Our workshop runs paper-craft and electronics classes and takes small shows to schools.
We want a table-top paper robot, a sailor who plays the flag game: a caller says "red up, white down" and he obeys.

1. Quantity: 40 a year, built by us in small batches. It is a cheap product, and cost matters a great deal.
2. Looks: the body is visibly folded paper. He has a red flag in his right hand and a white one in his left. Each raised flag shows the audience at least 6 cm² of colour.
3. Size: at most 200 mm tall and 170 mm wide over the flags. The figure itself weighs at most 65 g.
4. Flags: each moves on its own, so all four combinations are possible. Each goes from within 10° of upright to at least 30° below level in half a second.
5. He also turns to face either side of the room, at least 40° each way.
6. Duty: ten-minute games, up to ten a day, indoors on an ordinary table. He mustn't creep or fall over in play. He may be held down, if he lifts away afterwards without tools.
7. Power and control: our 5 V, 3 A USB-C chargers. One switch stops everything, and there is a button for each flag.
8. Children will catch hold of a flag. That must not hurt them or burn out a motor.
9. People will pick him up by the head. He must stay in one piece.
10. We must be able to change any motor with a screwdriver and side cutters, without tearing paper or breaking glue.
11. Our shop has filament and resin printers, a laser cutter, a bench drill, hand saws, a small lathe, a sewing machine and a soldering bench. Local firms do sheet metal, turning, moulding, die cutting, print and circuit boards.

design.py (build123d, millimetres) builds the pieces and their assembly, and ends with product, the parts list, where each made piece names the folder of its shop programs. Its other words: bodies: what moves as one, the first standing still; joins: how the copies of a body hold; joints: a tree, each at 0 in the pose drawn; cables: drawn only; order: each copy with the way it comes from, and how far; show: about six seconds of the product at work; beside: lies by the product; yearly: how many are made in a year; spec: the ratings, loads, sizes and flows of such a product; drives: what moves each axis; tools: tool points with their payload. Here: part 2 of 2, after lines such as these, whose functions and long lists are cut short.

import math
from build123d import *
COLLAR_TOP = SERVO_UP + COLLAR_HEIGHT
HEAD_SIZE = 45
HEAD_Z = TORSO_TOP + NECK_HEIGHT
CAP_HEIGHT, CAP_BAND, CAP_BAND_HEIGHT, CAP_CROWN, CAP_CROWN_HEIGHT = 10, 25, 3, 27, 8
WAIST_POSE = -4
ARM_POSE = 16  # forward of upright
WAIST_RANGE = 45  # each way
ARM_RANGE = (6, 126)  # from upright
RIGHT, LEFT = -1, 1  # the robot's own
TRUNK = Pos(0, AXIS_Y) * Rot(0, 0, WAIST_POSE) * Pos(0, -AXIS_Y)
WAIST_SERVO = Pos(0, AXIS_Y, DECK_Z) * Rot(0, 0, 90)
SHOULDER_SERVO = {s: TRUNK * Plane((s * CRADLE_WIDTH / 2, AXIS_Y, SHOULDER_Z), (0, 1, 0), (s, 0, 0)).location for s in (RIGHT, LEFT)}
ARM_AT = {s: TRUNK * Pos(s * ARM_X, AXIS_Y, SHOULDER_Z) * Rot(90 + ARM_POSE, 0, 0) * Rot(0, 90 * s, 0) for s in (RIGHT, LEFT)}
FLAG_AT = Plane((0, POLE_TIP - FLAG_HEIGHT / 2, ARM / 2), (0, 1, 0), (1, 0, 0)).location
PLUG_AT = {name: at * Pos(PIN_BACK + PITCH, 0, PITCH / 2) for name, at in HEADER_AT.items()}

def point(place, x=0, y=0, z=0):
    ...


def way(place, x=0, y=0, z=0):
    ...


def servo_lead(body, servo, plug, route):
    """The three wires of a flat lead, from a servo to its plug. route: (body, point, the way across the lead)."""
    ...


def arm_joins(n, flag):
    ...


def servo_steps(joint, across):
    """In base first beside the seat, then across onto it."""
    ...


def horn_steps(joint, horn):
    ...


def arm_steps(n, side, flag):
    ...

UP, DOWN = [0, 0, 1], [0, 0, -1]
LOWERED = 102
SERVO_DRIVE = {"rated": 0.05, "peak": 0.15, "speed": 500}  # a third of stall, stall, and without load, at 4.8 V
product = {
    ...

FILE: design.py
    "joins": [
        *[[a, b, "glue"] for a, b in (
            ("Tape-1", "Leg box-1"), ("Tape-2", "Leg box-1"),  # they also stick to the table, and take the waist's reaction there
            ("Horn plate-1", "Hip block-1"), ("Hip tab-1", "Hip block-1"), ("Hip tab-2", "Hip block-1"),
            ("Torso-1", "Hip block-1"), ("Shoulder flap-1", "Torso-1"), ("Shoulder flap-2", "Torso-1"),
            ("Neck-1", "Torso lid-1"), ("Head-1", "Neck-1"), ("Ear-1", "Head-1"), ("Ear-2", "Head-1"), ("Cap-1", "Head-1"))],
        *[[f"Deck side-{n}", other, "glue"] for n in (1, 2) for other in ("Deck-1", "Leg box-1")],
        *[[f"Cradle-{n}", other, "glue"] for n in (1, 2) for other in ("Horn plate-1", "Cradle brace-1", "Torso-1")],
        ["Torso lid-1", "Torso-1", "snap"],
        *arm_joins(1, "Red flag-1"),
        *arm_joins(2, "White flag-1"),
        *[[f"Board foot-{n}", "Controller board-1", "glue"] for n in (1, 2, 3, 4)],
        *[[control, "Controller board-1", "solder"] for control in ("Red button-1", "White button-1", "Slide switch-1")],
        *[[f"Header pins-{n}", "Controller board-1", "solder"] for n in (1, 2, 3)],
        *[[f"Servo plug-{n}", f"Header pins-{n}", "press"] for n in (1, 2, 3)],  # spring contacts grip the pins, and pull off by hand
    ],
    "joints": [
        {"name": "waist", "type": "hinge", "on": "legs", "moves": "trunk", "at": point(WAIST_SERVO, z=COLLAR_TOP), "axis": UP,
         "range": [-WAIST_RANGE - WAIST_POSE, WAIST_RANGE - WAIST_POSE]},
        *[{"name": f"{name} shoulder", "type": "hinge", "on": "trunk", "moves": f"{name} arm", "at": point(SHOULDER_SERVO[s], z=COLLAR_TOP), "axis": way(TRUNK, x=1),
           "range": [end - ARM_POSE for end in ARM_RANGE]} for name, s in (("right", RIGHT), ("left", LEFT))],
    ],
    "drives": [{"joint": joint, "by": [f"Servo case-{n}", f"Servo output-{n}"], **SERVO_DRIVE} for n, joint in enumerate(("waist", "right shoulder", "left shoulder"), 1)],
    "tools": [{"on": f"Pole-{n}", "at": point(ARM_AT[s] * FLAG_AT), "payload_kg": 0.001} for n, s in ((1, RIGHT), (2, LEFT))],
    # One rail, 5 V: a USB-C charger of 3 A, which limits its own current, at socket J1, through transistor Q1, which the slide switch turns on.
    # Switched off, it cuts all three drives. The socket can't be fed reversed or with more than 5 V. The charger is not drawn
    # Each servo takes 0.7 A stalled, and has its own H-bridge and potentiometer; there are no brakes.
    # Its resetting fuse holds 0.25 A and passes its starts, but is sure to trip at 0.5 A, so a stall that lasts opens it.
    #   waist:          ATtiny85 PB0, fuse F1, header J2, the lead into the back of the leg box
    #   right shoulder: ATtiny85 PB1, fuse F2, header J3, the lead into the right keyhole of the torso's back
    #   left shoulder:  ATtiny85 PB2, fuse F3, header J4, the lead into the left keyhole
    #   the buttons for the red and the white flag are on the board, at PB3 and PB4
    "cables": [
        *servo_lead("legs", WAIST_SERVO, PLUG_AT["waist"], [
            ("legs", (-6, 36, 19), (1, 1, 0)), ("legs", (-25, 42, 21), (0, 1, 0.3)), ("legs", (-58, 45, 20), (0, 1, 0.3)), ("legs", (-100, 49, 10), (0, 1, 0))]),
        *servo_lead("trunk", SHOULDER_SERVO[RIGHT], PLUG_AT["right"], [
            ("trunk", (-14, 37, 97), (0, 0.3, 1)), ("trunk", (-33, 45, 72), (-0.6, 0.8, 0.3)), ("legs", (-46, 54, 31), (-0.5, 1, 0)),
            ("legs", (-60, 56, 19), (0, 1, 0.3)), ("legs", (-100, 60, 14), (0, 1, 0.3))]),
        *servo_lead("trunk", SHOULDER_SERVO[LEFT], PLUG_AT["left"], [
            ("trunk", (10, 37, 94), (0, 1, 1)), ("trunk", (-2, 48, 67), (0, 1, 0.3)), ("legs", (-27, 62, 36), (0, 1, 0)),
            ("legs", (-58, 66, 18), (0, 1, 0)), ("legs", (-100, 70, 15), (0, 1, 0.3))]),
    ],
    "order": [
        {"group": "legs", "steps": [
            {"put": ["Leg box-1"]},
            {"group": "deck", "steps": [
                {"put": ["Deck-1"]},
                *[{"put": [f"Deck side-{n}"], "from": [s, 0, 0], "travel": 10} for n, s in ((1, RIGHT), (2, LEFT))]]},
            {"put": ["@deck"], "from": DOWN, "travel": 45},
            *servo_steps(1, [RIGHT, 0, 0])]},
        {"put": ["@legs"]},
        {"group": "hips", "steps": [
            {"put": ["Hip block-1"]},
            {"put": ["Horn plate-1"], "from": UP, "travel": 25},
            *horn_steps(1, "Waist horn-1"),
            {"put": ["Hip tab-1", "Hip tab-2"], "from": way(TRUNK, y=-1), "travel": 10},
            {"put": ["Cradle-1", "Cradle-2"], "from": UP, "travel": 25},
            {"put": ["Cradle brace-1"], "from": way(TRUNK, y=-1), "travel": 10}]},
        {"put": ["@hips"], "from": UP, "travel": 15},
        {"put": ["Hub screw-1"], "from": UP, "travel": 75},
        {"put": ["Torso-1"], "from": UP, "travel": 65},
        {"put": ["Shoulder flap-1"], "from": way(TRUNK, x=RIGHT), "travel": 10},
        {"put": ["Shoulder flap-2"], "from": way(TRUNK, x=LEFT), "travel": 10},
        *servo_steps(2, UP),
        *servo_steps(3, UP),
        *arm_steps(1, RIGHT, "Red flag-1"),
        *arm_steps(2, LEFT, "White flag-1"),
        {"group": "head", "steps": [
            {"put": ["Torso lid-1"]},
            {"put": ["Neck-1"], "from": UP, "travel": 10},
            {"put": ["Head-1"], "from": UP, "travel": 10},
            {"put": ["Ear-1"], "from": way(TRUNK, x=RIGHT), "travel": 10},
            {"put": ["Ear-2"], "from": way(TRUNK, x=LEFT), "travel": 10},
            {"put": ["Cap-1"], "from": UP, "travel": 10}]},
        {"put": ["@head"], "from": UP, "travel": 60},
        {"group": "controller", "steps": [
            {"put": ["Controller board-1"]},
            *[{"put": [f"Header pins-{n}", f"Header bar-{n}"], "from": UP, "travel": 10} for n in (1, 2, 3)],
            {"put": ["Red button-1", "White button-1", "Slide switch-1"], "from": UP, "travel": 10},
            {"put": [f"Board foot-{n}" for n in (1, 2, 3, 4)], "from": DOWN, "travel": 10}]},
        {"put": ["@controller"], "from": UP, "travel": 20},
        {"put": [f"Servo plug-{n}" for n in (1, 2, 3)], "from": [1, 0, 0], "travel": 10},
        {"put": ["Tape-1"], "from": [0, -1, 0], "travel": 10},
        {"put": ["Tape-2"], "from": [0, 1, 0], "travel": 10},
    ],
    "beside": ["Controller board-1"],
    "show": [
        {"move": {"left shoulder": LOWERED}, "seconds": 0.7},
        {"move": {"right shoulder": LOWERED, "left shoulder": 0, "waist": -5}, "seconds": 0.8},
        {"move": {"left shoulder": LOWERED, "waist": 0}, "seconds": 0.7},
        {"move": {"right shoulder": 0, "waist": 35}, "seconds": 1.1},
        {"move": {"right shoulder": LOWERED, "left shoulder": 0, "waist": -25}, "seconds": 1.4},
        {"move": {"right shoulder": 0, "waist": 0}, "seconds": 1.1},
    ],
    # The mass is an estimate for the figure without its controller: three 9 g servos, and 23 g of card, plywood and small parts.
    "spec": {"grams": 50, "volts": 5, "size": [None, None, HEAD_Z + HEAD_SIZE + CAP_HEIGHT]},
}
